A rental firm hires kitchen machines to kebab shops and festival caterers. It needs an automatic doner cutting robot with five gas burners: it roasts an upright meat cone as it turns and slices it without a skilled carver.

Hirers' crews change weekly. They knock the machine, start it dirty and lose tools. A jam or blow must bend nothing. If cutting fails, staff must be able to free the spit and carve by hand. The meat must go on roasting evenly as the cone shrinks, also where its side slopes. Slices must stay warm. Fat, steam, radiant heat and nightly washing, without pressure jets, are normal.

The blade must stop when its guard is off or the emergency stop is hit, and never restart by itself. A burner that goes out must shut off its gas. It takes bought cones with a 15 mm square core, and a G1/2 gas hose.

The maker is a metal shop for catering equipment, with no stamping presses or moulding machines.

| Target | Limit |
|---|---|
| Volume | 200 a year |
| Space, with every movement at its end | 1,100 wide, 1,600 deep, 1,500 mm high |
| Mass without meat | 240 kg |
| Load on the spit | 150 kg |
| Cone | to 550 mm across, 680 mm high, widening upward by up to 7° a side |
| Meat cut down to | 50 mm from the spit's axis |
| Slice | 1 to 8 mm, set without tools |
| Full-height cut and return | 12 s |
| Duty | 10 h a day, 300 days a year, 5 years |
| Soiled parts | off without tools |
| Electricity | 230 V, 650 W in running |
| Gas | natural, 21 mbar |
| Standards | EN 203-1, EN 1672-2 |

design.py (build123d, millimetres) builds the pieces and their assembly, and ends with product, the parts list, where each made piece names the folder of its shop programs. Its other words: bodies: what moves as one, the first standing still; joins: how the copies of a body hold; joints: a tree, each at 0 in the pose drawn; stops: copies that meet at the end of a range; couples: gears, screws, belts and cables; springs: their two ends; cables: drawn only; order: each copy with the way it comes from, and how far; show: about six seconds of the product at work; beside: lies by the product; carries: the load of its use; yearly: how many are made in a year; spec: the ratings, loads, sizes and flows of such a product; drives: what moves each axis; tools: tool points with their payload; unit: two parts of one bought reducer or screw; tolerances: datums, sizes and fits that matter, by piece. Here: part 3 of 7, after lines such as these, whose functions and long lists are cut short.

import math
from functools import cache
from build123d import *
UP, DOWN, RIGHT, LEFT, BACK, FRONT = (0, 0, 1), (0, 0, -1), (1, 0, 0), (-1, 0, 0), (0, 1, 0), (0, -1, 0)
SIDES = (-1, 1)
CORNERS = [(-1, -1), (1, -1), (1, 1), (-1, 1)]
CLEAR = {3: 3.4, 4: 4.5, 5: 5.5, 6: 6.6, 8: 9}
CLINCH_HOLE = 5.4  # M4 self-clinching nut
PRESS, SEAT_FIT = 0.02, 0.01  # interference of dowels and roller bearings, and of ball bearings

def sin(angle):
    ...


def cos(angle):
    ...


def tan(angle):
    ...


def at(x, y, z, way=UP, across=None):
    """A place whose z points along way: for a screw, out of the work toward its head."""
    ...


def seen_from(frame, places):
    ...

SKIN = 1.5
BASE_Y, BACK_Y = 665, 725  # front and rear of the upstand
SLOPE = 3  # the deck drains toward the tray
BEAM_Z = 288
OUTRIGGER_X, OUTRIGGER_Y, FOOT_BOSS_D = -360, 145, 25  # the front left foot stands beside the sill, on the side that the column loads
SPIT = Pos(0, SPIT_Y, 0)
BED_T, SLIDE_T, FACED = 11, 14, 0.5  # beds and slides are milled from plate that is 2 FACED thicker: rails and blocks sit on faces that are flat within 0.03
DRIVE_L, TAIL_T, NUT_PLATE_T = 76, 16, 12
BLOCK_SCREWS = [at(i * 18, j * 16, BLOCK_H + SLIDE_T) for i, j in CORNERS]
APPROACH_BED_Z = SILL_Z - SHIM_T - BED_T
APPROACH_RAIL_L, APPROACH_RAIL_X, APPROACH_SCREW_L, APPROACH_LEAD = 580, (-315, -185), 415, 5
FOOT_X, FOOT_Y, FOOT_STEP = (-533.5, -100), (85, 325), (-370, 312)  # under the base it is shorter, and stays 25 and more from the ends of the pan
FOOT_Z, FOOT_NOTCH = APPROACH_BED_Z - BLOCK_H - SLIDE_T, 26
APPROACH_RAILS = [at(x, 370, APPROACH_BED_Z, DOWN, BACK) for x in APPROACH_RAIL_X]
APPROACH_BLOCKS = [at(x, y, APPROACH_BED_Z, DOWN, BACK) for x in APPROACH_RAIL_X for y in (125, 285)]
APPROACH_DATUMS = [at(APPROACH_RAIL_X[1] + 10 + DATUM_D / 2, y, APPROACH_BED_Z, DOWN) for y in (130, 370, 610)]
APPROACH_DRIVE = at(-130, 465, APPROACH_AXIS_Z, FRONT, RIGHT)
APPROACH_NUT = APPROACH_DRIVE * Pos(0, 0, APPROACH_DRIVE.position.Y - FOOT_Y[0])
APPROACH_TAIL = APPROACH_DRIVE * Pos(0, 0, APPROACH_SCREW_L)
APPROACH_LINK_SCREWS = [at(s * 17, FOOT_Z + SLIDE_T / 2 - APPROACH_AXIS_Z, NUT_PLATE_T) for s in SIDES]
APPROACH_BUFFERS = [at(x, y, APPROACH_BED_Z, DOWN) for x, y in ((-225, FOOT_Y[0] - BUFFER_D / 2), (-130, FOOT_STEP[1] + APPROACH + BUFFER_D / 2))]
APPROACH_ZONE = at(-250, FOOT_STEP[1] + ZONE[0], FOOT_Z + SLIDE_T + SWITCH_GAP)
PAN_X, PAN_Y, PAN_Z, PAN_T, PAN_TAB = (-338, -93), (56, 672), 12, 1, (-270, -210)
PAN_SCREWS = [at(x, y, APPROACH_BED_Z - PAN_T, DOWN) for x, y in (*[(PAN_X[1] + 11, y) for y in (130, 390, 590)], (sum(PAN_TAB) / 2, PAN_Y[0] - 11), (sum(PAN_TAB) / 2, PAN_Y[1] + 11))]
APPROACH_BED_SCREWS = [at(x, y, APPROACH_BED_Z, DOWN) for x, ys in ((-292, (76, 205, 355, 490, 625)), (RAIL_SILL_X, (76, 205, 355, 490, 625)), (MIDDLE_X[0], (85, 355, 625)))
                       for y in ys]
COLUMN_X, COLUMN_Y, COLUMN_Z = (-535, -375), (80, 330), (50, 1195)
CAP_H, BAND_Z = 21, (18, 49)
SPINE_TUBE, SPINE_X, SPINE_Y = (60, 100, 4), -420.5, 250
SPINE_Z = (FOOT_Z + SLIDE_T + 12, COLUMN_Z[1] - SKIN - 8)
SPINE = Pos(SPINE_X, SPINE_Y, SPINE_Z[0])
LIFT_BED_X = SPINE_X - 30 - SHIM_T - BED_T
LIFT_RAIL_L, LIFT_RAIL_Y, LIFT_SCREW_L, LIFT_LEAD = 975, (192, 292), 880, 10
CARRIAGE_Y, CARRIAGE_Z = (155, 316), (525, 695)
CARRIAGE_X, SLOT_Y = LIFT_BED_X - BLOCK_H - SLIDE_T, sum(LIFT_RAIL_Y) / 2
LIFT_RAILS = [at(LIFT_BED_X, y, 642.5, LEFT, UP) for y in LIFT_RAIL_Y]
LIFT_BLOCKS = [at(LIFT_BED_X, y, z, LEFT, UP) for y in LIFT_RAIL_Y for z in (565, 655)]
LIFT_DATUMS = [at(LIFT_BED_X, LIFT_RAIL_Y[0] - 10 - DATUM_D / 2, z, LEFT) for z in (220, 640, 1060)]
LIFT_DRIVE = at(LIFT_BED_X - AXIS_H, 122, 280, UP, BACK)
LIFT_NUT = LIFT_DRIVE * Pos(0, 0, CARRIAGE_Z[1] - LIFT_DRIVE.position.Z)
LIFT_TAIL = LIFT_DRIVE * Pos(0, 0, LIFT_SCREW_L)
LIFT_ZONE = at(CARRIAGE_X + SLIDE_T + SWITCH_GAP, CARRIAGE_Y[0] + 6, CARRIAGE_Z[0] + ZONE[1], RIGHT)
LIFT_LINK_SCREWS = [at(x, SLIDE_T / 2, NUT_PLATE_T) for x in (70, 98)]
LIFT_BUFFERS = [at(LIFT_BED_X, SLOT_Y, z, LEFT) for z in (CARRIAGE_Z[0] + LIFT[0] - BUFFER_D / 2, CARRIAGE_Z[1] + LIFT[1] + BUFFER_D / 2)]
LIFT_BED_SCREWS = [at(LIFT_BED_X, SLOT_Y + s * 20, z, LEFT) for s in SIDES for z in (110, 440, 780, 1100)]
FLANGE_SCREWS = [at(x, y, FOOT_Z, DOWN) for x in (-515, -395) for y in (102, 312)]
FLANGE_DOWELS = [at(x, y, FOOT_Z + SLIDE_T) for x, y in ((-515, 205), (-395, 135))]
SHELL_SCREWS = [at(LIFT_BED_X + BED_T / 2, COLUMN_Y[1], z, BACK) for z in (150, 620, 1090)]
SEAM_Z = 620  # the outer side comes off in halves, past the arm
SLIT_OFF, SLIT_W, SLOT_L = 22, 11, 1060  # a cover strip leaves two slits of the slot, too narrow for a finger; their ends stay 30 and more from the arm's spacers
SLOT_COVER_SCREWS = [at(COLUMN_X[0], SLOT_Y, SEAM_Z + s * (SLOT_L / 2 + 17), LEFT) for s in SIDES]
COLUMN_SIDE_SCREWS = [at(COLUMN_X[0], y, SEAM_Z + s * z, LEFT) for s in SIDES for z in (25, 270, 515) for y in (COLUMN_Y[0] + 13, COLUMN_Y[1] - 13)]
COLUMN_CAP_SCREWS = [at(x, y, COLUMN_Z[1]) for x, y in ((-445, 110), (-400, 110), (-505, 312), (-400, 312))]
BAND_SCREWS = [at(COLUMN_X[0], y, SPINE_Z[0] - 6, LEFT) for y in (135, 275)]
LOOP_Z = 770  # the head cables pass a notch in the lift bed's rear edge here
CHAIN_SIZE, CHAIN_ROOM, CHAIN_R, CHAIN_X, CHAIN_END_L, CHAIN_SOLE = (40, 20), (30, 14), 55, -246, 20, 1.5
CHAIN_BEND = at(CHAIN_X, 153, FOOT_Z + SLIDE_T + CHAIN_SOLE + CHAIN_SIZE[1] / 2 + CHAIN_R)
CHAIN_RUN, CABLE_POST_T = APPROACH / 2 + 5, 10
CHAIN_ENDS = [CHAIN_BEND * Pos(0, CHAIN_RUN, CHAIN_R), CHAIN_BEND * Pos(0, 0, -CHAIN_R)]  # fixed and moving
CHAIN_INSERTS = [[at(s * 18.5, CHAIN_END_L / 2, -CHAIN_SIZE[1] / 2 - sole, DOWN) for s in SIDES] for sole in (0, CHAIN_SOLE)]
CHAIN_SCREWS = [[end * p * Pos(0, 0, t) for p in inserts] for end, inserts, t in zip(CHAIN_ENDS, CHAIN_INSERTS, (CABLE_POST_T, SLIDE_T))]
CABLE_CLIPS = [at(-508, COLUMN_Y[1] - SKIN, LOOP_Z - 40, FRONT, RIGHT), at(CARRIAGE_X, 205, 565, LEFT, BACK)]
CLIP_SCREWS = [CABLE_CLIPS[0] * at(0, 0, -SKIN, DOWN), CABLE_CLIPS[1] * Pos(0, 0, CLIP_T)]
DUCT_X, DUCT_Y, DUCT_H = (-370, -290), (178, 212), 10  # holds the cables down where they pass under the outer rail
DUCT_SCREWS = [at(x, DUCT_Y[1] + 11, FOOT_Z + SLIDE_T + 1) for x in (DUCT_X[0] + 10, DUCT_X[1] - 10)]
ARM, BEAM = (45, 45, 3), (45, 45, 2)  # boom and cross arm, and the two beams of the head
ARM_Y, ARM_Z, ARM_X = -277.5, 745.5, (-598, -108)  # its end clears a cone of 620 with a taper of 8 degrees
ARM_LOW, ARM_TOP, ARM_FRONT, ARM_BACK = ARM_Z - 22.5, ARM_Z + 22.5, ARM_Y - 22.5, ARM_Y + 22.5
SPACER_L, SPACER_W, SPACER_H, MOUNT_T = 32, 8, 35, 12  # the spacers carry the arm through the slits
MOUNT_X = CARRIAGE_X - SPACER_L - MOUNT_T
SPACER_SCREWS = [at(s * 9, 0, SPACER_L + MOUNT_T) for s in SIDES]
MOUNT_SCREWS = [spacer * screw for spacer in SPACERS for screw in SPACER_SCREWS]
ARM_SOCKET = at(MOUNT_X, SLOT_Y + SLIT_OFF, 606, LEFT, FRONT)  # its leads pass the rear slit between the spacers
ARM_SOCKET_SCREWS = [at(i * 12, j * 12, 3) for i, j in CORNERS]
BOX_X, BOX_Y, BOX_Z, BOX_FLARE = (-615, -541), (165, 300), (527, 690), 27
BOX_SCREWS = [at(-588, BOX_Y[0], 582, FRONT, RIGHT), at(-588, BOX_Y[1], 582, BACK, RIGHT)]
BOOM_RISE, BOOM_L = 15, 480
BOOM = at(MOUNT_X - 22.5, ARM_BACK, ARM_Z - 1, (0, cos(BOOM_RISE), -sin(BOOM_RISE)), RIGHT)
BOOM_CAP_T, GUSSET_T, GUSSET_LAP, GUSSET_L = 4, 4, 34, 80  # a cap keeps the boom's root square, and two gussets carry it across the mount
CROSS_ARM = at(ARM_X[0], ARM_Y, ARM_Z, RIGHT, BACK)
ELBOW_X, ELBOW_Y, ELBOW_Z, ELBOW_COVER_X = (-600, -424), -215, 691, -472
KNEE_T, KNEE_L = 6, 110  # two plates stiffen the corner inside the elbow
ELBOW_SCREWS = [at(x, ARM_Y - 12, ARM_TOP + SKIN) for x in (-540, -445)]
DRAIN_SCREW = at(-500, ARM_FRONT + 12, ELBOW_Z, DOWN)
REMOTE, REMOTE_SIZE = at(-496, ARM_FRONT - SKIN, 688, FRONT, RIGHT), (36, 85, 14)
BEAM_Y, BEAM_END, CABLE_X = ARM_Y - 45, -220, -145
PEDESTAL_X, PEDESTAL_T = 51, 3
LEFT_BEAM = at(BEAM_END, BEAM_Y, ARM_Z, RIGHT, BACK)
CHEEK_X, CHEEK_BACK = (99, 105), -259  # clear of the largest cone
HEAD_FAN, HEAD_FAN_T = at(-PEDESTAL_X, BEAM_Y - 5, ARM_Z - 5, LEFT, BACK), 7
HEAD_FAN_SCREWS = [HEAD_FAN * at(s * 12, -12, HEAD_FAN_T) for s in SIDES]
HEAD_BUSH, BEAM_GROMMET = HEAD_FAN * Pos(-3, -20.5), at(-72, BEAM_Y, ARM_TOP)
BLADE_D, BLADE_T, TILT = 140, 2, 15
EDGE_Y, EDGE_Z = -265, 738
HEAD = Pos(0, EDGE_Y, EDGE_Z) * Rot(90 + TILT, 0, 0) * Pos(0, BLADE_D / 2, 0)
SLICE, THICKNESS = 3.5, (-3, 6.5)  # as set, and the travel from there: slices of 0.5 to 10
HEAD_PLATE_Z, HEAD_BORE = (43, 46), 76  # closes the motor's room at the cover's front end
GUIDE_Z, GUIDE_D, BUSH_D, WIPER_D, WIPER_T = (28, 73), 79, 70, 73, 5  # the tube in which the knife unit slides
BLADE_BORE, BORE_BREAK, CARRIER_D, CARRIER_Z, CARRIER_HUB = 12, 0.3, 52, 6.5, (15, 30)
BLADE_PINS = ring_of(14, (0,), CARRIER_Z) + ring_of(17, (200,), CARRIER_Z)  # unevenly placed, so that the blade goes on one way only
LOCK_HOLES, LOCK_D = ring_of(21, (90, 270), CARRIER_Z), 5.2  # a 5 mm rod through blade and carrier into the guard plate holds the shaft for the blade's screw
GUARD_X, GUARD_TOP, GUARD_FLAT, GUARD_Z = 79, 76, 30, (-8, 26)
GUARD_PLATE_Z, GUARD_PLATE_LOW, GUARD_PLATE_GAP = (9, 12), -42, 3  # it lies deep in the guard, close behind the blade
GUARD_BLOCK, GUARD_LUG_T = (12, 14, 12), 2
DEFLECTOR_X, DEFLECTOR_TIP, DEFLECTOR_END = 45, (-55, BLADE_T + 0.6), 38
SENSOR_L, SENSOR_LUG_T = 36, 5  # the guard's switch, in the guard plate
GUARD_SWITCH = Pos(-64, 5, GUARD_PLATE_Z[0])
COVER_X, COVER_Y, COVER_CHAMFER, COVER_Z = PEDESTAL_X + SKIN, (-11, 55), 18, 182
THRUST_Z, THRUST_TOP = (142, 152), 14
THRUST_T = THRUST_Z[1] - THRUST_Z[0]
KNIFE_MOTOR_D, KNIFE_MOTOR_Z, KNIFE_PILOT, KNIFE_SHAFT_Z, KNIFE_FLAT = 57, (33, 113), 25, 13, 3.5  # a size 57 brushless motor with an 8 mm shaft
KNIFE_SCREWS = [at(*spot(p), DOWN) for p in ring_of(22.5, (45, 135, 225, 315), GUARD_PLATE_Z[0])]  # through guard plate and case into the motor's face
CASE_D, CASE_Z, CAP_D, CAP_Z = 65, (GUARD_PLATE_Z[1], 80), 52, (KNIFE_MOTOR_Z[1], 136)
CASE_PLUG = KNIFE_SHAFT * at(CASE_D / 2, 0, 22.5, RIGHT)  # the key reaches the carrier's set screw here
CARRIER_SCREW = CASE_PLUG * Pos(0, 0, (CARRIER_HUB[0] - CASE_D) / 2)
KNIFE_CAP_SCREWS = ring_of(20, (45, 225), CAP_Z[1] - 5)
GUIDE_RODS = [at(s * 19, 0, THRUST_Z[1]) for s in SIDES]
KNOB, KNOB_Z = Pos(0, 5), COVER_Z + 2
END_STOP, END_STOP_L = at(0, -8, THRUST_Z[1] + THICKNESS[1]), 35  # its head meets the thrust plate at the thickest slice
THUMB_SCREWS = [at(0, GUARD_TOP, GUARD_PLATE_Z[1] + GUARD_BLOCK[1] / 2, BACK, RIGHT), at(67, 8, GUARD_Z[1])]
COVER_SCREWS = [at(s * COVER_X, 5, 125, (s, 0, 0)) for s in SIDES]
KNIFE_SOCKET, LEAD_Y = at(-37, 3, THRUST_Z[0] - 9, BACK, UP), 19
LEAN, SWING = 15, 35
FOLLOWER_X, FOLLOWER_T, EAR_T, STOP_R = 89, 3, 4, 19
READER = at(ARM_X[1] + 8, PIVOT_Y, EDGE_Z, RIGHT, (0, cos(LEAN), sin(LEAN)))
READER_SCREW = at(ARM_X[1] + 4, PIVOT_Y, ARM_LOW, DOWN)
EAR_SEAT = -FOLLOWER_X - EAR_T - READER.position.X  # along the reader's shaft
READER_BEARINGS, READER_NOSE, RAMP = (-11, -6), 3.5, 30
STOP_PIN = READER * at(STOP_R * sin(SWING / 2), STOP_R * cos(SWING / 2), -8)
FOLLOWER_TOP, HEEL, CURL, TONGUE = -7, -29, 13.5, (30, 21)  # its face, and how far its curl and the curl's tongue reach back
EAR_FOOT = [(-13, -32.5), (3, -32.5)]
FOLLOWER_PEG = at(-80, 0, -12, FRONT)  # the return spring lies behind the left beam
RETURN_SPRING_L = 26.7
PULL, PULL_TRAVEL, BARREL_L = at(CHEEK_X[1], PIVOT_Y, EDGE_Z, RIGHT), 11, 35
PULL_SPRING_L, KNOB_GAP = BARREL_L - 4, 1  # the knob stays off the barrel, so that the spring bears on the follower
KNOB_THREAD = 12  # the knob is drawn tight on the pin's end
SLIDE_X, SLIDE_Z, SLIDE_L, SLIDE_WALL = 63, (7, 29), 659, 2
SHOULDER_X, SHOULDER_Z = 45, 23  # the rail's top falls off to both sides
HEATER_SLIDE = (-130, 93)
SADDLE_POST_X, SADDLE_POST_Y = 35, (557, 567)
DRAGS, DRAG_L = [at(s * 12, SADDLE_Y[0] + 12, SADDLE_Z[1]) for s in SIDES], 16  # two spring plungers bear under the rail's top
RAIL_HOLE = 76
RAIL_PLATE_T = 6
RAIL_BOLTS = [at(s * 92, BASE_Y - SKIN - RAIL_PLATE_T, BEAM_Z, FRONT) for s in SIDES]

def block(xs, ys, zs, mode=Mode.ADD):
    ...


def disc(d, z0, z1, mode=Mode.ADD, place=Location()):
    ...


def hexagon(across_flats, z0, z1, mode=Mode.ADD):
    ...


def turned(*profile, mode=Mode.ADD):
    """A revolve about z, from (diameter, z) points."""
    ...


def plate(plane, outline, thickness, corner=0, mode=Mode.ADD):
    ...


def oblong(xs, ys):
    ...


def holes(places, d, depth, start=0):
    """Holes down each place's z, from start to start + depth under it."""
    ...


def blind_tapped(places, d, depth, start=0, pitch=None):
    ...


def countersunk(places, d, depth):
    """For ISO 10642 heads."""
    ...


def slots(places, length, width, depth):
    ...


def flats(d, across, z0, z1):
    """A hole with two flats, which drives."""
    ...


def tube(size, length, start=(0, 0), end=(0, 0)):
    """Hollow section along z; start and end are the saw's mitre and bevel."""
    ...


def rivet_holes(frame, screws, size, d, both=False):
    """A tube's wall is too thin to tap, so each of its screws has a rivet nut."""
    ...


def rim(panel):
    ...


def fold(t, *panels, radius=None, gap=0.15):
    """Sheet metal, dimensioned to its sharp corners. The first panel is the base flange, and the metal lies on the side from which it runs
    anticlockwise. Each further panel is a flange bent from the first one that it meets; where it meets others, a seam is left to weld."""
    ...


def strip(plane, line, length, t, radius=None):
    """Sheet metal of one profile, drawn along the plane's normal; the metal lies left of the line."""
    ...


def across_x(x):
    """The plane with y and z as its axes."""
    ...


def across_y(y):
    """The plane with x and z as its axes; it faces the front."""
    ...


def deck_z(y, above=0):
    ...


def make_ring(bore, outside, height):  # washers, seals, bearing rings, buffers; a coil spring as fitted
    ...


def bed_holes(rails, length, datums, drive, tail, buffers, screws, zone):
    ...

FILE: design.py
def make_approach_bed():
    with BuildPart() as bed:
        under = Plane.XY.offset(APPROACH_BED_Z)
        plate(under, [(-275, 34), (-62, 34), (-62, 690), (-275, 690), (-275, 670), (-336, 670), (-336, 62), (-275, 62)], BED_T, 6)
        plate(under, oblong((-161, -99), (64, 425)), BED_T, 6, Mode.SUBTRACT)  # way for the nut plate
        plate(under, oblong((CHAIN_X - 24, CHAIN_X + 24), (86, 350)), BED_T, 3, Mode.SUBTRACT)  # way for the drag chain
        bed_holes(APPROACH_RAILS, APPROACH_RAIL_L, APPROACH_DATUMS, APPROACH_DRIVE, APPROACH_TAIL, APPROACH_BUFFERS, APPROACH_BED_SCREWS, APPROACH_ZONE)
        holes(PAN_SCREWS, 4, BED_T, PAN_T)
    return bed.part


def make_foot_plate():
    with BuildPart() as foot:
        (x0, x1), (y0, y1), (x, y) = FOOT_X, FOOT_Y, FOOT_STEP
        plate(Plane.XY.offset(FOOT_Z), [(x0, y0), (x1, y0), (x1, y), (x + 20, y), (x, y1), (x0, y1)], SLIDE_T, 4)
        slots([at(OUTRIGGER_X, y0, FOOT_Z + SLIDE_T, UP, BACK)], 2 * (OUTRIGGER_Y - y0) + FOOT_NOTCH, FOOT_NOTCH, SLIDE_T)  # runs out past the front left foot
        holes([carriage * p for carriage in APPROACH_BLOCKS for p in BLOCK_SCREWS], CLEAR[5], SLIDE_T)
        holes(FLANGE_SCREWS, CLEAR[8], SLIDE_T)
        holes(CHAIN_SCREWS[1], CLEAR[4], SLIDE_T)
        blind_tapped(DUCT_SCREWS, 4, 8, 1)
        holes(FLANGE_DOWELS, 8 - PRESS, SLIDE_T)
        blind_tapped([APPROACH_NUT * p for p in APPROACH_LINK_SCREWS], 6, 15, NUT_PLATE_T)
    return foot.part


def make_cable_duct():
    with BuildPart() as duct:
        (y0, y1), z = DUCT_Y, FOOT_Z + SLIDE_T
        strip(across_x(DUCT_X[0]), [(y1 + 18, z + 1), (y1, z + 1), (y1, z + DUCT_H), (y0, z + DUCT_H), (y0, z + 1)], DUCT_X[1] - DUCT_X[0], 1)
        holes(DUCT_SCREWS, CLEAR[4], 1)
    return duct.part


def chain_end(k):
    """An end bracket, with two threaded inserts in its sole."""
    w, h = CHAIN_SIZE[0] / 2 + 2, CHAIN_SIZE[1] / 2
    with Locations(CHAIN_BEND.inverse() * CHAIN_ENDS[k]):
        block((-w, w), (0, CHAIN_END_L), (-h - k * CHAIN_SOLE, h))
        block((-CHAIN_ROOM[0] / 2, CHAIN_ROOM[0] / 2), (0, CHAIN_END_L), (-CHAIN_ROOM[1] / 2, CHAIN_ROOM[1] / 2), Mode.SUBTRACT)
        holes(CHAIN_INSERTS[k], 4, 8)


def make_drag_chain():
    with BuildPart() as chain:
        with BuildLine(Plane.YZ) as way:
            CenterArc((0, 0), CHAIN_R, 90, 180)
            Line((0, CHAIN_R), (CHAIN_RUN, CHAIN_R))
        with BuildSketch(Plane((0, CHAIN_RUN, CHAIN_R), x_dir=RIGHT, z_dir=FRONT)) as section:
            Rectangle(*CHAIN_SIZE)
            Rectangle(*CHAIN_ROOM, mode=Mode.SUBTRACT)
        sweep(section.sketch, way.wire())
        chain_end(0)
    return chain.part


def make_chain_end():
    with BuildPart() as end:
        chain_end(1)
    return end.part


def make_axis_pan():
    """Closes the approach axis underneath and at both ends; with its corners welded it catches the rails' oil. The foot plate passes over its low left lip."""
    with BuildPart() as pan:
        (x0, x1), (y0, y1), z, top = PAN_X, PAN_Y, PAN_Z, APPROACH_BED_Z - PAN_T
        ends = [[(x0, y, z), (x1, y, z), (x1, y, top), (x0, y, top)] for y in PAN_Y]
        sides = [[(x, y0, z), (x, y1, z), (x, y1, high), (x, y0, high)] for x, high in ((x0, FOOT_Z - 2), (x1, top))]
        tabs = [[(x, y, top) for x, y in oblong(PAN_TAB, (y, y + s * 18))] for s, y in zip(SIDES, PAN_Y)]
        fold(PAN_T, [(x, y, z) for x, y in oblong(PAN_X, PAN_Y)], *ends, *sides, *tabs, [(x, y, top) for x, y in oblong((x1, x1 + 18), (y0 + 50, y1 - 60))])
        holes(PAN_SCREWS, CLEAR[4], PAN_T)
    return pan.part


def make_spine():
    with BuildPart() as spine:
        tube(SPINE_TUBE, SPINE_Z[1] - SPINE_Z[0])
        rivet_holes(SPINE, LIFT_BED_SCREWS, SPINE_TUBE, 6)
    return spine.part


def make_spine_flange():
    with BuildPart() as flange:
        x0, x1, y0, y1 = COLUMN_X[0] + SKIN, COLUMN_X[1] - 3, COLUMN_Y[0] + SKIN, COLUMN_Y[1] - SKIN
        cable_way = [(x1, 156), (x1 - 50, 156), (x1 - 50, 196), (x1 - 14, 196), (x1, DUCT_Y[1] + 2)]
        plate(Plane.XY.offset(SPINE_Z[0] - 12), [(x0, y0), (x1, y0), *cable_way, (x1, y1), (x0, y1)], 12, 4)
        holes(FLANGE_SCREWS, 8, 12, SLIDE_T)
        holes(FLANGE_DOWELS, 8 + PRESS, 12, -12)
        holes([SPINE], 30, 12)  # vents the spine
        blind_tapped(BAND_SCREWS, 5, 10, SKIN)
    return flange.part


def make_spine_top():
    with BuildPart() as top:
        x0, x1, y0, y1 = COLUMN_X[0] + 10, COLUMN_X[1] - 3, COLUMN_Y[0] + 3, COLUMN_Y[1] - 3
        plate(Plane.XY.offset(SPINE_Z[1]), [(LIFT_BED_X, y0), (x1, y0), (x1, y1), (x0, y1), (x0, 185), (LIFT_BED_X, 185)], 8, 4)
        holes(COLUMN_CAP_SCREWS, 5, 8, SKIN)
    return top.part


def make_lift_bed():
    with BuildPart() as bed:
        y0, y1, z0, z1 = 90, COLUMN_Y[1] - SKIN, 60, SPINE_Z[1] - 9
        cable_way = [(y1, LOOP_Z - 18), (y1 - 18, LOOP_Z - 18), (y1 - 18, LOOP_Z + 18), (y1, LOOP_Z + 18)]
        plate(across_x(LIFT_BED_X), [(y0, 195), (160, 195), (160, z0), (y1, z0), *cable_way, (y1, z1), (y0, z1)], BED_T, 6)
        bed_holes(LIFT_RAILS, LIFT_RAIL_L, LIFT_DATUMS, LIFT_DRIVE, LIFT_TAIL, LIFT_BUFFERS, LIFT_BED_SCREWS, LIFT_ZONE)
        blind_tapped(SHELL_SCREWS, 5, 10, SKIN)
    return bed.part


def make_carriage_plate():
    with BuildPart() as carriage:
        plate(across_x(CARRIAGE_X), oblong(CARRIAGE_Y, CARRIAGE_Z), SLIDE_T, 3)
        holes([runner * p for runner in LIFT_BLOCKS for p in BLOCK_SCREWS], CLEAR[5], SLIDE_T)
        holes(MOUNT_SCREWS, 5, SLIDE_T, SPACER_L + MOUNT_T)
        holes(CABLE_CLIPS[1:], 5, SLIDE_T)
        blind_tapped([LIFT_NUT * p for p in LIFT_LINK_SCREWS], 6, 15, NUT_PLATE_T)
    return carriage.part


def make_arm_spacer():
    with BuildPart() as spacer:
        block((-SPACER_H / 2, SPACER_H / 2), (-SPACER_W / 2, SPACER_W / 2), (0, SPACER_L))
        holes(SPACER_SCREWS, CLEAR[5], SPACER_L, MOUNT_T)
    return spacer.part


# Skins of the column
def make_column_shell():
    with BuildPart() as shell:
        x0, x1, (y0, y1) = COLUMN_X[0] + SKIN, COLUMN_X[1], COLUMN_Y
        strip(Plane.XY.offset(COLUMN_Z[0]), [(x0, y0 + 22), (x0, y0), (x1, y0), (x1, y1), (x0, y1), (x0, y1 - 22)], COLUMN_Z[1] - COLUMN_Z[0] - 3.5, SKIN)
        holes(SHELL_SCREWS + CLIP_SCREWS[:1], CLEAR[5], 2)
        holes(COLUMN_SIDE_SCREWS, CLINCH_HOLE, 4)
    return shell.part


def column_side(zs):
    half = SLIT_OFF + SLIT_W / 2
    plate(across_x(COLUMN_X[0]), oblong((COLUMN_Y[0] + 2, COLUMN_Y[1] - 2), zs), SKIN, 2)
    plate(across_x(COLUMN_X[0]), oblong((SLOT_Y - half, SLOT_Y + half), (SEAM_Z - SLOT_L / 2, SEAM_Z + SLOT_L / 2)), SKIN, 4, Mode.SUBTRACT)
    holes(COLUMN_SIDE_SCREWS + SLOT_COVER_SCREWS, CLEAR[4], 2)


def make_lower_column_side():
    with BuildPart() as side:
        column_side((COLUMN_Z[0], SEAM_Z - 0.3))
    return side.part


def make_upper_column_side():
    with BuildPart() as side:
        column_side((SEAM_Z + 0.3, COLUMN_Z[1] - 3.5))
    return side.part


def make_slot_cover():
    """A channel behind the slot, screwed to the column's side at both ends."""
    with BuildPart() as cover:
        x, half, length = COLUMN_X[0] + SKIN, SLIT_OFF - SLIT_W / 2, SLOT_L + 60
        strip(Plane.XY.offset(SEAM_Z - length / 2), [(x + 10, SLOT_Y + half), (x, SLOT_Y + half), (x, SLOT_Y - half), (x + 10, SLOT_Y - half)], length, SKIN)
        holes(SLOT_COVER_SCREWS, CLINCH_HOLE, 2 * SKIN)
    return cover.part


def make_column_cap():
    with BuildPart() as cap:
        grow, z = SKIN + 0.3, COLUMN_Z[1]
        top = [(x, y, z) for x, y in oblong((COLUMN_X[0] - grow, COLUMN_X[1] + grow), (COLUMN_Y[0] - grow, COLUMN_Y[1] + grow))][::-1]
        fold(SKIN, top, *[[a, b, (*b[:2], z - CAP_H), (*a[:2], z - CAP_H)] for a, b in rim(top)])
        holes(COLUMN_CAP_SCREWS, CLEAR[5], 2)
    return cap.part


def make_column_band():
    with BuildPart() as band:
        (x0, x1), (y0, y1) = COLUMN_X, COLUMN_Y
        strip(Plane.XY.offset(BAND_Z[0]), [(x1, y1), (x0, y1), (x0, y0), (x1, y0)], BAND_Z[1] - BAND_Z[0], SKIN)
        holes(BAND_SCREWS, CLEAR[5], 2)
    return band.part

# Arm, TIG welded
def make_arm_mount():
    with BuildPart() as mount:
        plate(across_x(MOUNT_X), oblong((BOX_Y[0] + SKIN, BOX_Y[1] - SKIN), BOX_Z), MOUNT_T, 4)
        holes(MOUNT_SCREWS, CLEAR[5], MOUNT_T)
        holes([ARM_SOCKET], 20.4, MOUNT_T)
        blind_tapped([ARM_SOCKET * screw for screw in ARM_SOCKET_SCREWS], 3, 7, 3)
    return mount.part


def make_box_lug():
    with BuildPart() as lug:
        plate(Plane.XY.offset(-SKIN - 5), oblong((-10, MOUNT_X - BOX_SCREWS[0].position.X), (-10, 10)), 5)
        holes([Location()], 5, 10)
    return lug.part


def make_carriage_box():
    with BuildPart() as box:
        (x0, x1), (y0, y1), (z0, z1) = BOX_X, BOX_Y, BOX_Z
        outer = [(x0, y0, z0), (x0, y1, z0), (x0, y1, z1), (x0, y0, z1)]
        ends = [[(x0, y, z0), (x0, y, z1), (x1, y, z1 + BOX_FLARE), (x1, y, z0 - BOX_FLARE)] for y in BOX_Y]
        roofs = [[(x0, y0, z), (x0, y1, z), (x1, y1, z + s * BOX_FLARE), (x1, y0, z + s * BOX_FLARE)] for s, z in zip(SIDES, BOX_Z)]
        fold(SKIN, outer, *ends, *roofs)
        boom_z = BOOM.position.Z - (y0 - ARM_BACK) * tan(BOOM_RISE)
        block((MOUNT_X - 49, x1), (y0, y0 + SKIN), (boom_z - 28, boom_z + 28), Mode.SUBTRACT)
        holes(BOX_SCREWS, CLEAR[5], 2)
    return box.part


def make_boom():
    with BuildPart() as boom:
        tube(ARM, BOOM_L, (0, BOOM_RISE))
    return boom.part


def make_boom_cap():
    with BuildPart() as cap:
        half = ARM[0] / 2
        plate(Plane.XY, oblong((-half, half), (-half, half)), BOOM_CAP_T, 1)
        disc(24, 0, BOOM_CAP_T, Mode.SUBTRACT)  # cable way
    return cap.part


def make_boom_gusset():
    """One lies on the boom and one under it."""
    with BuildPart() as gusset:
        half = ARM[0] / 2
        plate(Plane.XY, [(half, GUSSET_LAP), (-half, GUSSET_LAP), (-half, -12), (half - 10, -GUSSET_L), (half, -GUSSET_L)], GUSSET_T, 1)
    return gusset.part


def make_cross_arm():
    with BuildPart() as arm:
        tube(ARM, ARM_X[1] - ARM_X[0])
        holes(seen_from(CROSS_ARM, [at(BOOM.position.X, ARM_BACK, ARM_Z, BACK), at(CABLE_X, ARM_FRONT, ARM_Z, FRONT)]), 24, ARM[2])  # cable ways
        rivet_holes(CROSS_ARM, ELBOW_SCREWS, ARM, 4)
    return arm.part


def make_elbow_knee():
    with BuildPart() as knee:
        reach = ELBOW_Y - ARM_BACK - 3
        plate(Plane.XY, [(0, 0), (KNEE_L, 0), (KNEE_L, 4), (20, reach), (0, reach)], KNEE_T)
    return knee.part


def make_elbow_pan():
    with BuildPart() as pan:
        (x0, x1), y0, y1, z0, z1 = ELBOW_X, ARM_FRONT, ELBOW_Y, ELBOW_Z, ARM_TOP - 2
        boom_x, boom_z = MOUNT_X, ARM_LOW - 13
        fold(2, [(x0, y0, z0), (x1, y0, z0), (x1, y1, z0), (x0, y1, z0)],
             [(x0, y0, z0), (x1, y0, z0), (x1, y0, ARM_LOW), (x0, y0, ARM_LOW)],
             [(x0, y1, z0), (x1, y1, z0), (x1, y1, z1), (boom_x, y1, z1), (boom_x, y1, boom_z), (x0, y1, boom_z)],
             [(x0, y0, z0), (x0, y1, z0), (x0, y1, z1), (x0, y0, z1)],
             [(x1, y0, z0), (x1, y1, z0), (x1, y1, z1), (x1, ARM_BACK + 0.3, z1), (x1, ARM_BACK + 0.3, ARM_LOW), (x1, y0, ARM_LOW)])
        holes([DRAIN_SCREW], CLINCH_HOLE, 2)
    return pan.part


def make_elbow_cover():
    with BuildPart() as cover:
        (x0, x1), x, y, z = ELBOW_X, ELBOW_COVER_X, ARM_FRONT - SKIN, ARM_TOP + SKIN
        top = [(x0, y, z), (x0, ELBOW_Y, z), (x1, ELBOW_Y, z), (x1, y + 6, z), (x, y + 6, z), (x, y, z)]
        fold(SKIN, top, [(x0, y, z), (x, y, z), (x, y, ELBOW_Z), (x0, y, ELBOW_Z)])
        fillet(cover.edges().filter_by(Axis.Y).group_by(Axis.Z)[0], 4)
        holes(ELBOW_SCREWS, CLEAR[4], 2)
    return cover.part


def make_remote_holder():
    with BuildPart() as holder:
        x, depth = REMOTE_SIZE[0] / 2 + 1.5, REMOTE_SIZE[2] + 2.6
        back = [(-x, -1, 0), (x, -1, 0), (x, 76, 0), (-x, 76, 0)]
        sides = [[(s * x, 28, 0), (s * x, 76, 0), (s * x, 76, 10), (s * x, 28, 10)] for s in SIDES]
        lip = x - 2.5
        bottom = [(-lip, -1, 0), (lip, -1, 0), (lip, -1, depth), (-lip, -1, depth)]
        fold(1, back, *sides, bottom, [(-lip, -1, depth), (lip, -1, depth), (lip, 24, depth), (-lip, 24, depth)])
    return holder.part


def make_remote():
    with BuildPart() as remote:
        w, h, t = REMOTE_SIZE
        plate(Plane.XY.offset(1), oblong((-w / 2, w / 2), (0, h)), t, 4)
        chamfer(remote.faces().filter_by(Plane.XY).edges(), 1.2)
        holes([at(0, h - 9, t + 1)], 3, 1)  # lamp
    return remote.part


def make_remote_key():
    with BuildPart() as key:
        with BuildSketch():
            Ellipse(4.5, 2.2)
        extrude(amount=1.2)
    return key.part


# Knife head
def make_left_beam():
    """The cooling air comes in at its slanted end."""
    with BuildPart() as beam:
        tube(BEAM, -PEDESTAL_X - BEAM_END, (0, -20))
        holes(seen_from(LEFT_BEAM, [at(CABLE_X, ARM_FRONT, ARM_Z, BACK)]), 24, BEAM[2])
        holes(seen_from(LEFT_BEAM, [BEAM_GROMMET]), 6, BEAM[2])  # for the guard switch's lead
    return beam.part


def make_right_beam():
    with BuildPart() as beam:
        tube(BEAM, CHEEK_X[0] - PEDESTAL_X)
    return beam.part


def make_head_filter():  # as the tube squeezes it
    with BuildPart() as pad:
        plate(Plane.XY.offset(18), oblong((-20.5, 20.5), (-20.5, 20.5)), 15, 2)
    return pad.part


def make_air_grille():  # its ribs as the tube squeezes them
    with BuildPart() as grille:
        plate(Plane.XY.offset(8), oblong((-19, 19), (-19, 19)), 10, 2)
        for z in (8, 12, 16):
            plate(Plane.XY.offset(z), oblong((-20.5, 20.5), (-20.5, 20.5)), 1, 2)
        block((-17, 17), (-17, 17), (10, 18), Mode.SUBTRACT)
        slots([at(0, y, 10) for y in range(-14, 15, 7)], 32, 4.5, 2)
    return grille.part


def make_cable_bush(hole, bore, flange):
    with BuildPart() as bush:
        turned((bore, -PEDESTAL_T - 1.5), (flange, -PEDESTAL_T - 1.5), (flange, -PEDESTAL_T), (hole - 0.1, -PEDESTAL_T), (hole - 0.1, 0.1), (hole + 0.8, 0.1), (hole - 0.6, 2.5), (bore, 2.5))
        block((-0.6, 0.6), (-6, 6), (-PEDESTAL_T, 2.5), Mode.SUBTRACT)
        block((-6, 6), (-0.6, 0.6), (-PEDESTAL_T, 2.5), Mode.SUBTRACT)
    return bush.part


def make_fan(side, depth, pitch, hole):
    with BuildPart() as fan:
        plate(Plane.XY, oblong((-side / 2, side / 2), (-side / 2, side / 2)), depth, side / 16)
        disc(0.92 * side, 0, depth, Mode.SUBTRACT)
        disc(0.45 * side, 0, depth - 1)
        with Locations((0, 0, depth / 2)):
            with PolarLocations(0.345 * side, 7):
                Box(0.27 * side, 0.22 * side, 0.8, rotation=(35, 0, 0))
        holes([at(i * pitch / 2, j * pitch / 2, depth) for i, j in CORNERS], hole, depth)
    return fan.part


def head_y(z, level=ARM_LOW):
    """Where a level, such as the arm's underside, crosses the head's y, so far behind the blade."""
    return (level - HEAD.position.Z + z * sin(TILT)) / cos(TILT)


FLOOR_GAP_X = PEDESTAL_X - 3 * PEDESTAL_T


def make_pedestal():
    """Its sides close the two beams. Its floor stops at the head plate, so that the slice falls freely."""
    with BuildPart() as pedestal:
        x, z0, z1, nose, toe, sill = PEDESTAL_X, HEAD_PLATE_Z[0], THRUST_Z[0], 25, 37, HEAD_PLATE_Z[1] + PEDESTAL_T * sin(TILT)
        side = [(head_y(toe), toe), (head_y(z1), z1), (THRUST_TOP, z1), (THRUST_TOP, z0), (head_y(z0, ARM_TOP), z0), (head_y(nose, ARM_TOP), nose)]
        half = [(x, z1), (x, toe), (FLOOR_GAP_X, toe), (FLOOR_GAP_X, sill)]
        floor = [(px, head_y(z), z) for px, z in [(-px, z) for px, z in half[::-1]] + half]
        fold(PEDESTAL_T, floor, *[[(s * x, *p) for p in side] for s in SIDES])
        holes(COVER_SCREWS + seen_from(HEAD, HEAD_FAN_SCREWS), 3, 10)
        slots(seen_from(HEAD, [HEAD_FAN * Pos(0, -2.5)]), 20, 11, PEDESTAL_T)  # the fan's outlet
        holes(seen_from(HEAD, [HEAD_BUSH]), 8, PEDESTAL_T)  # cable way
    return pedestal.part


def make_socket_tab():
    with BuildPart() as tab:
        plate(Plane.XY.offset(-3), oblong((-9, 9), (PEDESTAL_T - PEDESTAL_X - KNIFE_SOCKET.position.X, 10)), 3)
        disc(12.3, -3, 0, Mode.SUBTRACT)
    return tab.part


def arch(x, top, flat, low, inside=0):
    """Two sides, two slopes of 45 degrees and a flat top, from the right; moved in by inside."""
    x, top, flat = x - inside, top - inside, flat - inside * tan(22.5)
    half = [(x, low), (x, top - x + flat), (flat, top)]
    return half + [(-px, py) for px, py in half[::-1]]


def make_head_plate():
    """Welded between the pedestal's sides; the cover's front end lies over its edge, and the slice slides down its face."""
    with BuildPart() as head:
        (z0, z1), x, tongue = HEAD_PLATE_Z, PEDESTAL_X - PEDESTAL_T, FLOOR_GAP_X - 0.2
        floor = head_y(z1, ARM_LOW + PEDESTAL_T)
        half = [(tongue, head_y(z1)), (tongue, floor), (x - PEDESTAL_T, floor), (x, floor + PEDESTAL_T), (x, THRUST_TOP)]
        top = arch(COVER_X, COVER_Y[1], COVER_X - COVER_CHAMFER, THRUST_TOP, SKIN + 0.3)
        plate(Plane.XY.offset(z0), half + top + [(-px, py) for px, py in half[::-1]], z1 - z0)
        disc(HEAD_BORE + 0.3, z0, z1, Mode.SUBTRACT)
    return head.part


def make_thrust_plate():
    """Its holes are drilled after welding, in a jig that the guide tube's bore locates."""
    with BuildPart() as thrust:
        z0, z1 = THRUST_Z
        plate(Plane.XY.offset(z0), oblong((-PEDESTAL_X, PEDESTAL_X), (head_y(z1) - 1, THRUST_TOP)), z1 - z0, 2)
        disc(8.5, z0, z1, Mode.SUBTRACT, KNOB)
        holes(GUIDE_RODS, 8, z1 - z0)
        holes([END_STOP], CLEAR[5], z1 - z0, THICKNESS[1])
    return thrust.part


def make_motor_cover():
    with BuildPart() as cover:
        z0, z1 = HEAD_PLATE_Z[0] + 1, COVER_Z
        line = arch(COVER_X, COVER_Y[1], COVER_X - COVER_CHAMFER, COVER_Y[0])
        facets = [[(*a, z0), (*a, z1), (*b, z1), (*b, z0)] for a, b in zip(line, line[1:])]
        fold(SKIN, *[facets[k] for k in (2, 1, 3, 0, 4)], [(*p, z1) for p in line])
        holes(COVER_SCREWS + [Pos(0, 0, z1 - THRUST_Z[1]) * rod for rod in GUIDE_RODS], CLEAR[3], 2)
        holes([KNOB * Pos(0, 0, z1)], 8, 2)
    return cover.part


def make_guard():
    """A hood, open toward the motor. It moves with the blade, and lifts off for washing."""
    with BuildPart() as guard:
        z0, z1 = GUARD_Z
        line = arch(GUARD_X, GUARD_TOP, GUARD_FLAT, 14)
        flanges = [[(*a, z0), (*b, z0), (*b, z1), (*a, z1)] for a, b in zip(line[1:4], line[2:5])]
        sides = [[(*a, z0), (*b, z0), (*b, z1), (a[0], -28, z1), (a[0], -28, 4), (a[0], -8, z0 + 4), (*a, z0 + 4)] for a, b in (line[:2], line[:3:-1])]
        fold(SKIN, [(*p, z0) for p in line], *flanges, *sides)
        holes(THUMB_SCREWS[:1], CLEAR[5], SKIN)
    return guard.part


def make_guard_plate():
    """Screwed to the knife unit's nose, it covers the blade's back and carries the guard."""
    with BuildPart() as shield:
        (z0, z1), low = GUARD_PLATE_Z, GUARD_PLATE_LOW
        outline = arch(GUARD_X, GUARD_TOP, GUARD_FLAT, -28, SKIN + GUARD_PLATE_GAP) + [(-DEFLECTOR_X - 3, low), (DEFLECTOR_X + 3, low)]
        plate(Plane.XY.offset(z0), outline, z1 - z0, 3)
        disc(CARRIER_HUB[0] + 2, z0, z1, Mode.SUBTRACT)
        countersunk(KNIFE_SCREWS, 4, z1 - z0)
        holes(LOCK_HOLES[:1], LOCK_D, z1 - z0, CARRIER_Z - z1)
        holes([GUARD_SWITCH], 8, z1 - z0, z0 - z1)  # M8 x 1
    return shield.part


def make_guard_block():  # welded to the guard plate; a thumb screw draws the guard onto it
    with BuildPart() as seat:
        w, length, t = GUARD_BLOCK
        block((-w / 2, w / 2), (-length / 2, length / 2), (-t, 0))
        holes([Location()], 5, t)
    return seat.part


def make_guard_lug():
    with BuildPart() as lug:
        plate(Plane.XY.offset(-GUARD_LUG_T), oblong((-8, GUARD_X - SKIN - THUMB_SCREWS[1].position.X), (-20, 10)), GUARD_LUG_T)
        slots([at(0, -20, 0, UP, BACK)], 40 + CLEAR[5], CLEAR[5], GUARD_LUG_T)
    return lug.part


def make_sensor_lug():
    """Carries the magnet without which the guard's switch stays open."""
    with BuildPart() as lug:
        plate(Plane.XY, oblong((SKIN - GUARD_X - GUARD_SWITCH.position.X, 6), (-8, 8)), SENSOR_LUG_T)
        disc(6.1, 0, SENSOR_LUG_T, Mode.SUBTRACT)
    return lug.part


def make_thumb_screw():
    with BuildPart() as screw:
        turned((0, -10), (4, -10), (5, -9.5), (5, -1.3), (3.8, -1.3), (3.8, 0), (13, 0), (13, 7), (19, 7), (20, 7.5), (20, 11.5), (19, 12), (0, 12))
    return screw.part


def make_guide_tube():  # welded into the head plate, it holds the wiper and the bush
    with BuildPart() as guide:
        (z0, z1), shoulder = GUIDE_Z, HEAD_PLATE_Z[0]
        turned((WIPER_D + 0.6, z0), (GUIDE_D - 1, z0), (GUIDE_D, z0 + 0.5), (GUIDE_D, shoulder), (HEAD_BORE, shoulder), (HEAD_BORE, z1 - 0.5), (HEAD_BORE - 1, z1), (BUSH_D, z1),
               (BUSH_D, z0 + WIPER_T), (WIPER_D, z0 + WIPER_T), (WIPER_D, z0 + 0.5))
    return guide.part


def make_knife_case():
    """Takes the motor by its pilot and face, seals its shaft, and slides in the guide tube.."""
    with BuildPart() as case:
        (z0, z1), d, face, cup, pilot = CASE_Z, CASE_D - 0.1, KNIFE_MOTOR_Z[0], KNIFE_MOTOR_D + 1, KNIFE_PILOT + 0.05
        turned((27, z0), (d - 1, z0), (d, z0 + 0.5), (d, z1 - 2), (d - 2, z1), (cup, z1), (cup, face), (pilot, face), (pilot, z0 + 7), (26, z0 + 7), (26, z0 + 0.5))
        holes(KNIFE_SCREWS, CLEAR[4], face - GUARD_PLATE_Z[0])
        holes([CASE_PLUG], 5, (CASE_D - KNIFE_PILOT) / 2 + 1)
    return case.part


def make_deflector():
    """Lifts the slice off the blade's back and turns it away, under the guide tube."""
    with BuildPart() as deflector:
        strip(across_x(-DEFLECTOR_X), [DEFLECTOR_TIP, (GUARD_PLATE_LOW, 6), (GUARD_PLATE_LOW, DEFLECTOR_END)], 2 * DEFLECTOR_X, 1, 3)
    return deflector.part


def make_knife_cap():  # on the motor's rear face: the thickness screw's nut
    with BuildPart() as cap:
        z0, z1 = CAP_Z
        turned((0, z0), (CAP_D - 1, z0), (CAP_D, z0 + 0.5), (CAP_D, z1 - 0.5), (CAP_D - 1, z1), (0, z1))
        disc(8, z0, z1, Mode.SUBTRACT, KNOB)  # M8 x 1
        holes(KNIFE_CAP_SCREWS, CLEAR[4], z1 - z0)
        holes(KNIFE_CAP_SCREWS, 8, 5, -5)
        holes([END_STOP], 5, z1 - z0, END_STOP.position.Z - z1)
        holes([at(rod.position.X, 0, z1) for rod in GUIDE_RODS], 5.2, z1 - z0)
        holes([at(0, LEAD_Y, z1)], 7, z1 - z0)  # the motor's cable
    return cap.part


def make_knife_stator():
    with BuildPart() as stator:
        (z0, z1), d = KNIFE_MOTOR_Z, KNIFE_MOTOR_D
        turned((8.1, z0 - 2), (KNIFE_PILOT, z0 - 2), (KNIFE_PILOT, z0), (d - 2, z0), (d, z0 + 1), (d, z1 - 1), (d - 2, z1), (0, z1), (0, z1 - 6), (8.1, z1 - 6),
               (8.1, z1 - 18), (26.4, z1 - 18), (26.4, z0 + 14), (8.1, z0 + 14))
        holes(KNIFE_SCREWS, 4, 13, z0 - GUARD_PLATE_Z[0])
        holes(KNIFE_CAP_SCREWS, 4, 9, KNIFE_CAP_SCREWS[0].position.Z - z1)
    return stator.part


def make_knife_rotor():
    with BuildPart() as rotor:
        (z0, z1), d = KNIFE_MOTOR_Z, 7.98
        turned((0, KNIFE_SHAFT_Z), (7, KNIFE_SHAFT_Z), (d, KNIFE_SHAFT_Z + 0.5), (d, z0 + 15), (26, z0 + 15), (26, z1 - 19), (d, z1 - 19), (d, z1 - 7), (0, z1 - 7))
        block((KNIFE_FLAT, 5), (-4, 4), (KNIFE_SHAFT_Z, KNIFE_SHAFT_Z + 15), Mode.SUBTRACT)
    return rotor.part


def make_blade_carrier():
    """Set on the flat of the motor's shaft."""
    with BuildPart() as carrier:
        (hub, end), pilot = CARRIER_HUB, BLADE_BORE - 0.03
        turned((6, 0.3), (pilot - 0.6, 0.3), (pilot, 0.6), (pilot, BLADE_T), (CARRIER_D - 1, BLADE_T), (CARRIER_D, BLADE_T + 0.5), (CARRIER_D, CARRIER_Z), (hub, CARRIER_Z),
               (hub, end - 1.5), (hub - 1.5, end), (8, end), (8, KNIFE_SHAFT_Z), (6, KNIFE_SHAFT_Z))
        holes(BLADE_PINS, 4 - PRESS, CARRIER_Z)
        holes(LOCK_HOLES, LOCK_D, CARRIER_Z)
        holes([CARRIER_SCREW], 4, hub / 2 - 2)
    return carrier.part


def make_blade():
    with BuildPart() as blade:
        turned((BLADE_BORE, 0), (BLADE_D, 0), (BLADE_D, 0.1), (BLADE_D - 16, BLADE_T), (BLADE_BORE + 2 * BORE_BREAK, BLADE_T), (BLADE_BORE, BLADE_T - BORE_BREAK))
        holes(BLADE_PINS, 4.4, CARRIER_Z)
        holes(LOCK_HOLES, LOCK_D, CARRIER_Z)
    return blade.part


def make_blade_screw():
    with BuildPart() as screw:
        turned((0, -3), (17, -3), (20, -1.5), (20, 0), (4.6, 0), (4.6, 1.6), (6, 1.6), (6, 10.4), (4.8, 11), (0, 11))
        block((-10, 10), (-0.75, 0.75), (-3, -1.5), Mode.SUBTRACT)
    return screw.part


def make_guide_rod():
    """Keeps the knife unit from turning, stops it, and carries the cover."""
    with BuildPart() as rod:
        tip, stop, end = CAP_Z[1] - 18 - THRUST_Z[1], CAP_Z[1] - THICKNESS[0] - THRUST_Z[1], COVER_Z - SKIN - THRUST_Z[1]
        turned((0, tip), (4, tip), (5, tip + 0.5), (5, stop), (6.6, stop), (6.6, -THRUST_T - 1), (8, -THRUST_T), (8, -1.6), (6.4, -1.6), (6.4, 0), (12, 0), (12, end), (0, end))
        blind_tapped([at(0, 0, end)], 3, 7)
        holes([at(0, 6, 12, BACK)], 3.5, 12)  # tommy bar
    return rod.part


def make_thickness_screw():  # M8 x 1
    with BuildPart() as screw:
        z0, z1 = THRUST_Z
        turned((0, CAP_Z[1] - 17), (6.8, CAP_Z[1] - 17), (8, CAP_Z[1] - 16.4), (8, z0 - 0.8), (6, z0 - 0.8), (6, z0), (8, z0), (8, z1 + 0.7), (15, z1 + 0.7), (15, z1 + 4),
               (5.97, z1 + 4), (5.97, KNOB_Z + 6.5), (5, KNOB_Z + 7), (0, KNOB_Z + 7))
    return screw.part


def make_thickness_knob():
    with BuildPart() as knob:
        turned((6, 0), (17, 0), (18, 0.5), (18, 10), (16, 11), (0, 11), (0, 8), (6, 8))
        holes([at(0, -9, 4, FRONT)], 3, 7)
    return knob.part


# Follower
def make_left_cheek():
    with BuildPart() as cheek:
        plate(across_x(ARM_X[1]), [(ARM_FRONT, ARM_LOW), (ARM_BACK, ARM_LOW), (ARM_BACK, EDGE_Z + 8), (ARM_BACK - 2.5, ARM_TOP), (ARM_FRONT, ARM_TOP)], 8, 4)
        holes([READER], 22, 8)
        holes([STOP_PIN], 4 - PRESS, 8, -8)
        holes([READER_SCREW], 4, 6)
    return cheek.part


def make_right_cheek():
    with BuildPart() as cheek:
        plate(across_x(CHEEK_X[0]), oblong((BEAM_Y - 22.5, CHEEK_BACK), (ARM_LOW, ARM_TOP)), CHEEK_X[1] - CHEEK_X[0], 4)
        holes([PULL], 14.3, 6)
    return cheek.part


def make_side_guard():
    with BuildPart() as guard:
        x, y0, y1, z0, z1 = CHEEK_X[1], -302, CHEEK_BACK, 750, 783
        wall = [(x, y0, z0), (x, y1, z0), (x, y1, z1 + 7), (x, y1 - 6, z1 + 7), (x, y1 - 6, z1), (x, y0, z1)]
        roof = [(x, y0, z1), (x, y1 - 12, z1), (x - 17, y1 - 12, z1 + 10), (x - 17, y0, z1 + 10)]
        lip = [(x, y0, z0), (x, y1 - 14, z0), (x + 9, y1 - 14, z0), (x + 9, y0, z0)]
        fold(SKIN, wall, roof, lip, [(x, y1, z0), (x, y1, z1 + 7), (x + 38, y1, z1 + 7), (x + 38, y1, z0 - 6), (x + 8, y1, z0 - 6), (x + 8, y1, z0)])
    return guard.part


def make_follower():
    with BuildPart() as follower:
        x, (half, tip) = FOLLOWER_X, TONGUE
        face = [(-x, 0, FOLLOWER_TOP), (-x, 0, HEEL), (x, 0, HEEL), (x, 0, FOLLOWER_TOP)]
        edge = [(x, 0), (x, CURL), (half + 4, CURL), (half, tip)]
        curl = [(px, -reach, HEEL - reach / 4) for px, reach in edge + [(-px, reach) for px, reach in edge[::-1]]]
        fold(FOLLOWER_T, face, curl, radius=5)
        holes([FOLLOWER_PEG], 4 - PRESS, FOLLOWER_T, -FOLLOWER_T)
    return follower.part


def make_left_ear():
    with BuildPart() as ear:
        plate(Plane.XY, [*EAR_FOOT, (9, 0), (12.5, 26), (-15, 26), (-9, 0)], EAR_T, 7)
        flats(8.2, 6.2, 0, EAR_T)
        with BuildSketch():
            with BuildLine(mode=Mode.PRIVATE) as sweep_of_pin:
                CenterArc((0, 0), STOP_R, 90.6 - SWING / 2, SWING - 1.2)
            SlotArc(sweep_of_pin.wire(), 4.4)
        extrude(amount=EAR_T, mode=Mode.SUBTRACT)
    return ear.part


def make_right_ear():
    with BuildPart() as ear:
        plate(Plane.XY, [*EAR_FOOT, (9, 9), (-9, 9)], EAR_T, 7)
        disc(6.2, 0, EAR_T, Mode.SUBTRACT)
    return ear.part


def make_spring_seat():
    with BuildPart() as seat:
        plate(Plane.XY.offset(-4), oblong((-6, 6), (-14, 6)), 4)
        holes([Location()], 4 - PRESS, 4)
    return seat.part


def make_reader_housing():  # a shaft seal closes its nose, and its shoulder takes the follower's side thrust
    with BuildPart() as housing:
        seat, shoulder = 16 - SEAT_FIT, READER_BEARINGS[0]
        turned((18, -28), (20.4, -28), (20.4, -8), (21.96, -7), (21.96, 0), (26, 0), (26, READER_NOSE), (16.6, READER_NOSE), (seat, READER_NOSE - 0.4), (seat, shoulder),
               (13.6, shoulder), (13.6, -20), (18, -20))
    return housing.part


READER_FLAT = [(3, EAR_SEAT + EAR_T + 0.6), *[(y, EAR_SEAT - (y - 3.1) / tan(RAMP)) for y in (3, 4.2)]]


def make_reader_shaft():
    """The pull pin's spring pushes the left ear onto the ramps at the root of the flats, so that the sensor follows it without play.."""
    with BuildPart() as shaft:
        seat, end, clip, collar = 8 + SEAT_FIT / 2, EAR_SEAT + EAR_T - 0.4, READER_BEARINGS[0], READER_BEARINGS[1] + 5
        turned((0, -17), (7, -17), (seat, -16.5), (seat, clip - 0.8), (6, clip - 0.8), (6, clip), (seat, clip), (seat, collar), (10, collar), (10, READER_NOSE + 0.3), (9, READER_NOSE + 1),
               (8, READER_NOSE + 1), (8, end - 0.5), (7, end), (0, end))
        for s in SIDES:
            plate(across_x(-5), [(s * y, z) for y, z in (*READER_FLAT, (READER_FLAT[-1][0], end + 1))], 10, mode=Mode.SUBTRACT)
    return shaft.part


def make_pull_barrel():
    with BuildPart() as barrel:
        turned((10, -5.5), (14, -5.5), (14, 0), (20, 0), (20, 3), (18, 3), (18, BARREL_L - 1), (16, BARREL_L), (6.1, BARREL_L), (6.1, PULL_SPRING_L), (9, PULL_SPRING_L),
               (9, PULL_TRAVEL), (10, PULL_TRAVEL))
    return barrel.part


def make_pull_pin():
    """Drawn back by its knob, it frees the follower for washing."""
    with BuildPart() as pin:
        ear, end = FOLLOWER_X + EAR_T - CHEEK_X[1], BARREL_L + KNOB_GAP + KNOB_THREAD
        turned((0, ear - 5), (5, ear - 5), (6, ear - 4.5), (6, ear), (9.92, ear), (9.92, 0), (6, 0), (6, end - 0.6), (4.8, end), (0, end))
    return pin.part


def make_return_spring():
    return make_ring(5.2, 7, RETURN_SPRING_L)


def make_pull_spring():
    return make_ring(6.6, 8.6, PULL_SPRING_L)


def make_ball_knob():  # DIN 319 C25
    with BuildPart() as knob:
        with Locations((0, 0, 10)):
            Sphere(12.5)
        split(bisect_by=Plane.XY)
        disc(6, 0, KNOB_THREAD, Mode.SUBTRACT)
    return knob.part


# Heater rail and carriage
def make_heater_rail():
    """A closed box; under the heater its top is open for the saddle's post, which the opening's front edge stops."""
    with BuildPart() as rail:
        z0, z1 = SLIDE_Z
        half = [(SLIDE_X, z0), (SLIDE_X, SHOULDER_Z), (SHOULDER_X, z1)]
        line = half + [(-x, z) for x, z in half[::-1]]
        rear = (BASE_Y - SKIN - RAIL_PLATE_T + z0 * sin(SLOPE)) / cos(SLOPE)
        facets = [[(a[0], 0, a[1]), (a[0], rear, a[1]), (b[0], rear, b[1]), (b[0], 0, b[1])][::-1] for a, b in zip(line, line[1:])]
        fold(SLIDE_WALL, *[facets[k] for k in (2, 1, 3, 0, 4)], [(x, 0, z) for x, z in line])
        opening = SADDLE_POST_X + 3
        plate(Plane.XY.offset(z1 - SLIDE_WALL), oblong((-opening, opening), (SADDLE_POST_Y[0] + HEATER_SLIDE[0], SLIDE_L + 10)), SLIDE_WALL, 2, Mode.SUBTRACT)
        holes([SPIT * Pos(0, 0, z1)], RAIL_HOLE, SLIDE_WALL)
        holes([at(k * 20, 0, z0 + 9, FRONT) for k in range(-2, 3)], 4, SLIDE_WALL)
        slots([at(s * 26, 11, z1) for s in SIDES], 22, 3, SLIDE_WALL)
    return rail.part


def make_rail_floor():  # it stops short of the rail's nose, so that the rail drains
    with BuildPart() as floor:
        x = SLIDE_X - SLIDE_WALL
        plate(Plane.XY.offset(SLIDE_Z[0]), oblong((-x, x), (SLIDE_WALL + 3, SLIDE_L - 1)), SLIDE_WALL)
        holes([SPIT * Pos(0, 0, SLIDE_Z[1])], RAIL_HOLE, SLIDE_Z[1])
    return floor.part


def make_rail_collar():  # keeps fat out of the hollow rail
    return make_ring(RAIL_HOLE, RAIL_HOLE + 4, SLIDE_Z[1] - SLIDE_Z[0] - 2 * SLIDE_WALL)


def make_rail_foot():
    with BuildPart() as foot:
        turned((0, 0), (8, 0), (10, 1), (10, SLIDE_Z[0] + SKIN), (0, SLIDE_Z[0] + SKIN))
    return foot.part


def make_nose_foot():  # it stands just clear of the deck, which slides out under it
    with BuildPart() as foot:
        high = SLIDE_Z[0] - 0.5
        turned((0, 0), (10, 0), (10, high - 1.5), (7, high), (0, high))
    return foot.part


def make_rail_plate():  # the saddle slides in through its notch
    with BuildPart() as end:
        x, floor = SLIDE_X - SLIDE_WALL, deck_z(BASE_Y - SKIN - RAIL_PLATE_T, SLIDE_Z[0] + SLIDE_WALL)
        plate(across_y(BASE_Y - SKIN), oblong((-108, 108), (BEAM_Z - 23, BEAM_Z + 15)), RAIL_PLATE_T, 4)
        block((-x, x), (BASE_Y - SKIN - RAIL_PLATE_T, BASE_Y), (floor - 0.5, BEAM_Z + 15), Mode.SUBTRACT)
        holes(RAIL_BOLTS, CLEAR[8], RAIL_PLATE_T)
    return end.part


def make_drag_case():
    with BuildPart() as case:
        disc(8, -DRAG_L, 0)
        disc(4.1, -6, 0, Mode.SUBTRACT)
        hexagon(4, -DRAG_L, 3 - DRAG_L, Mode.SUBTRACT)
    return case.part
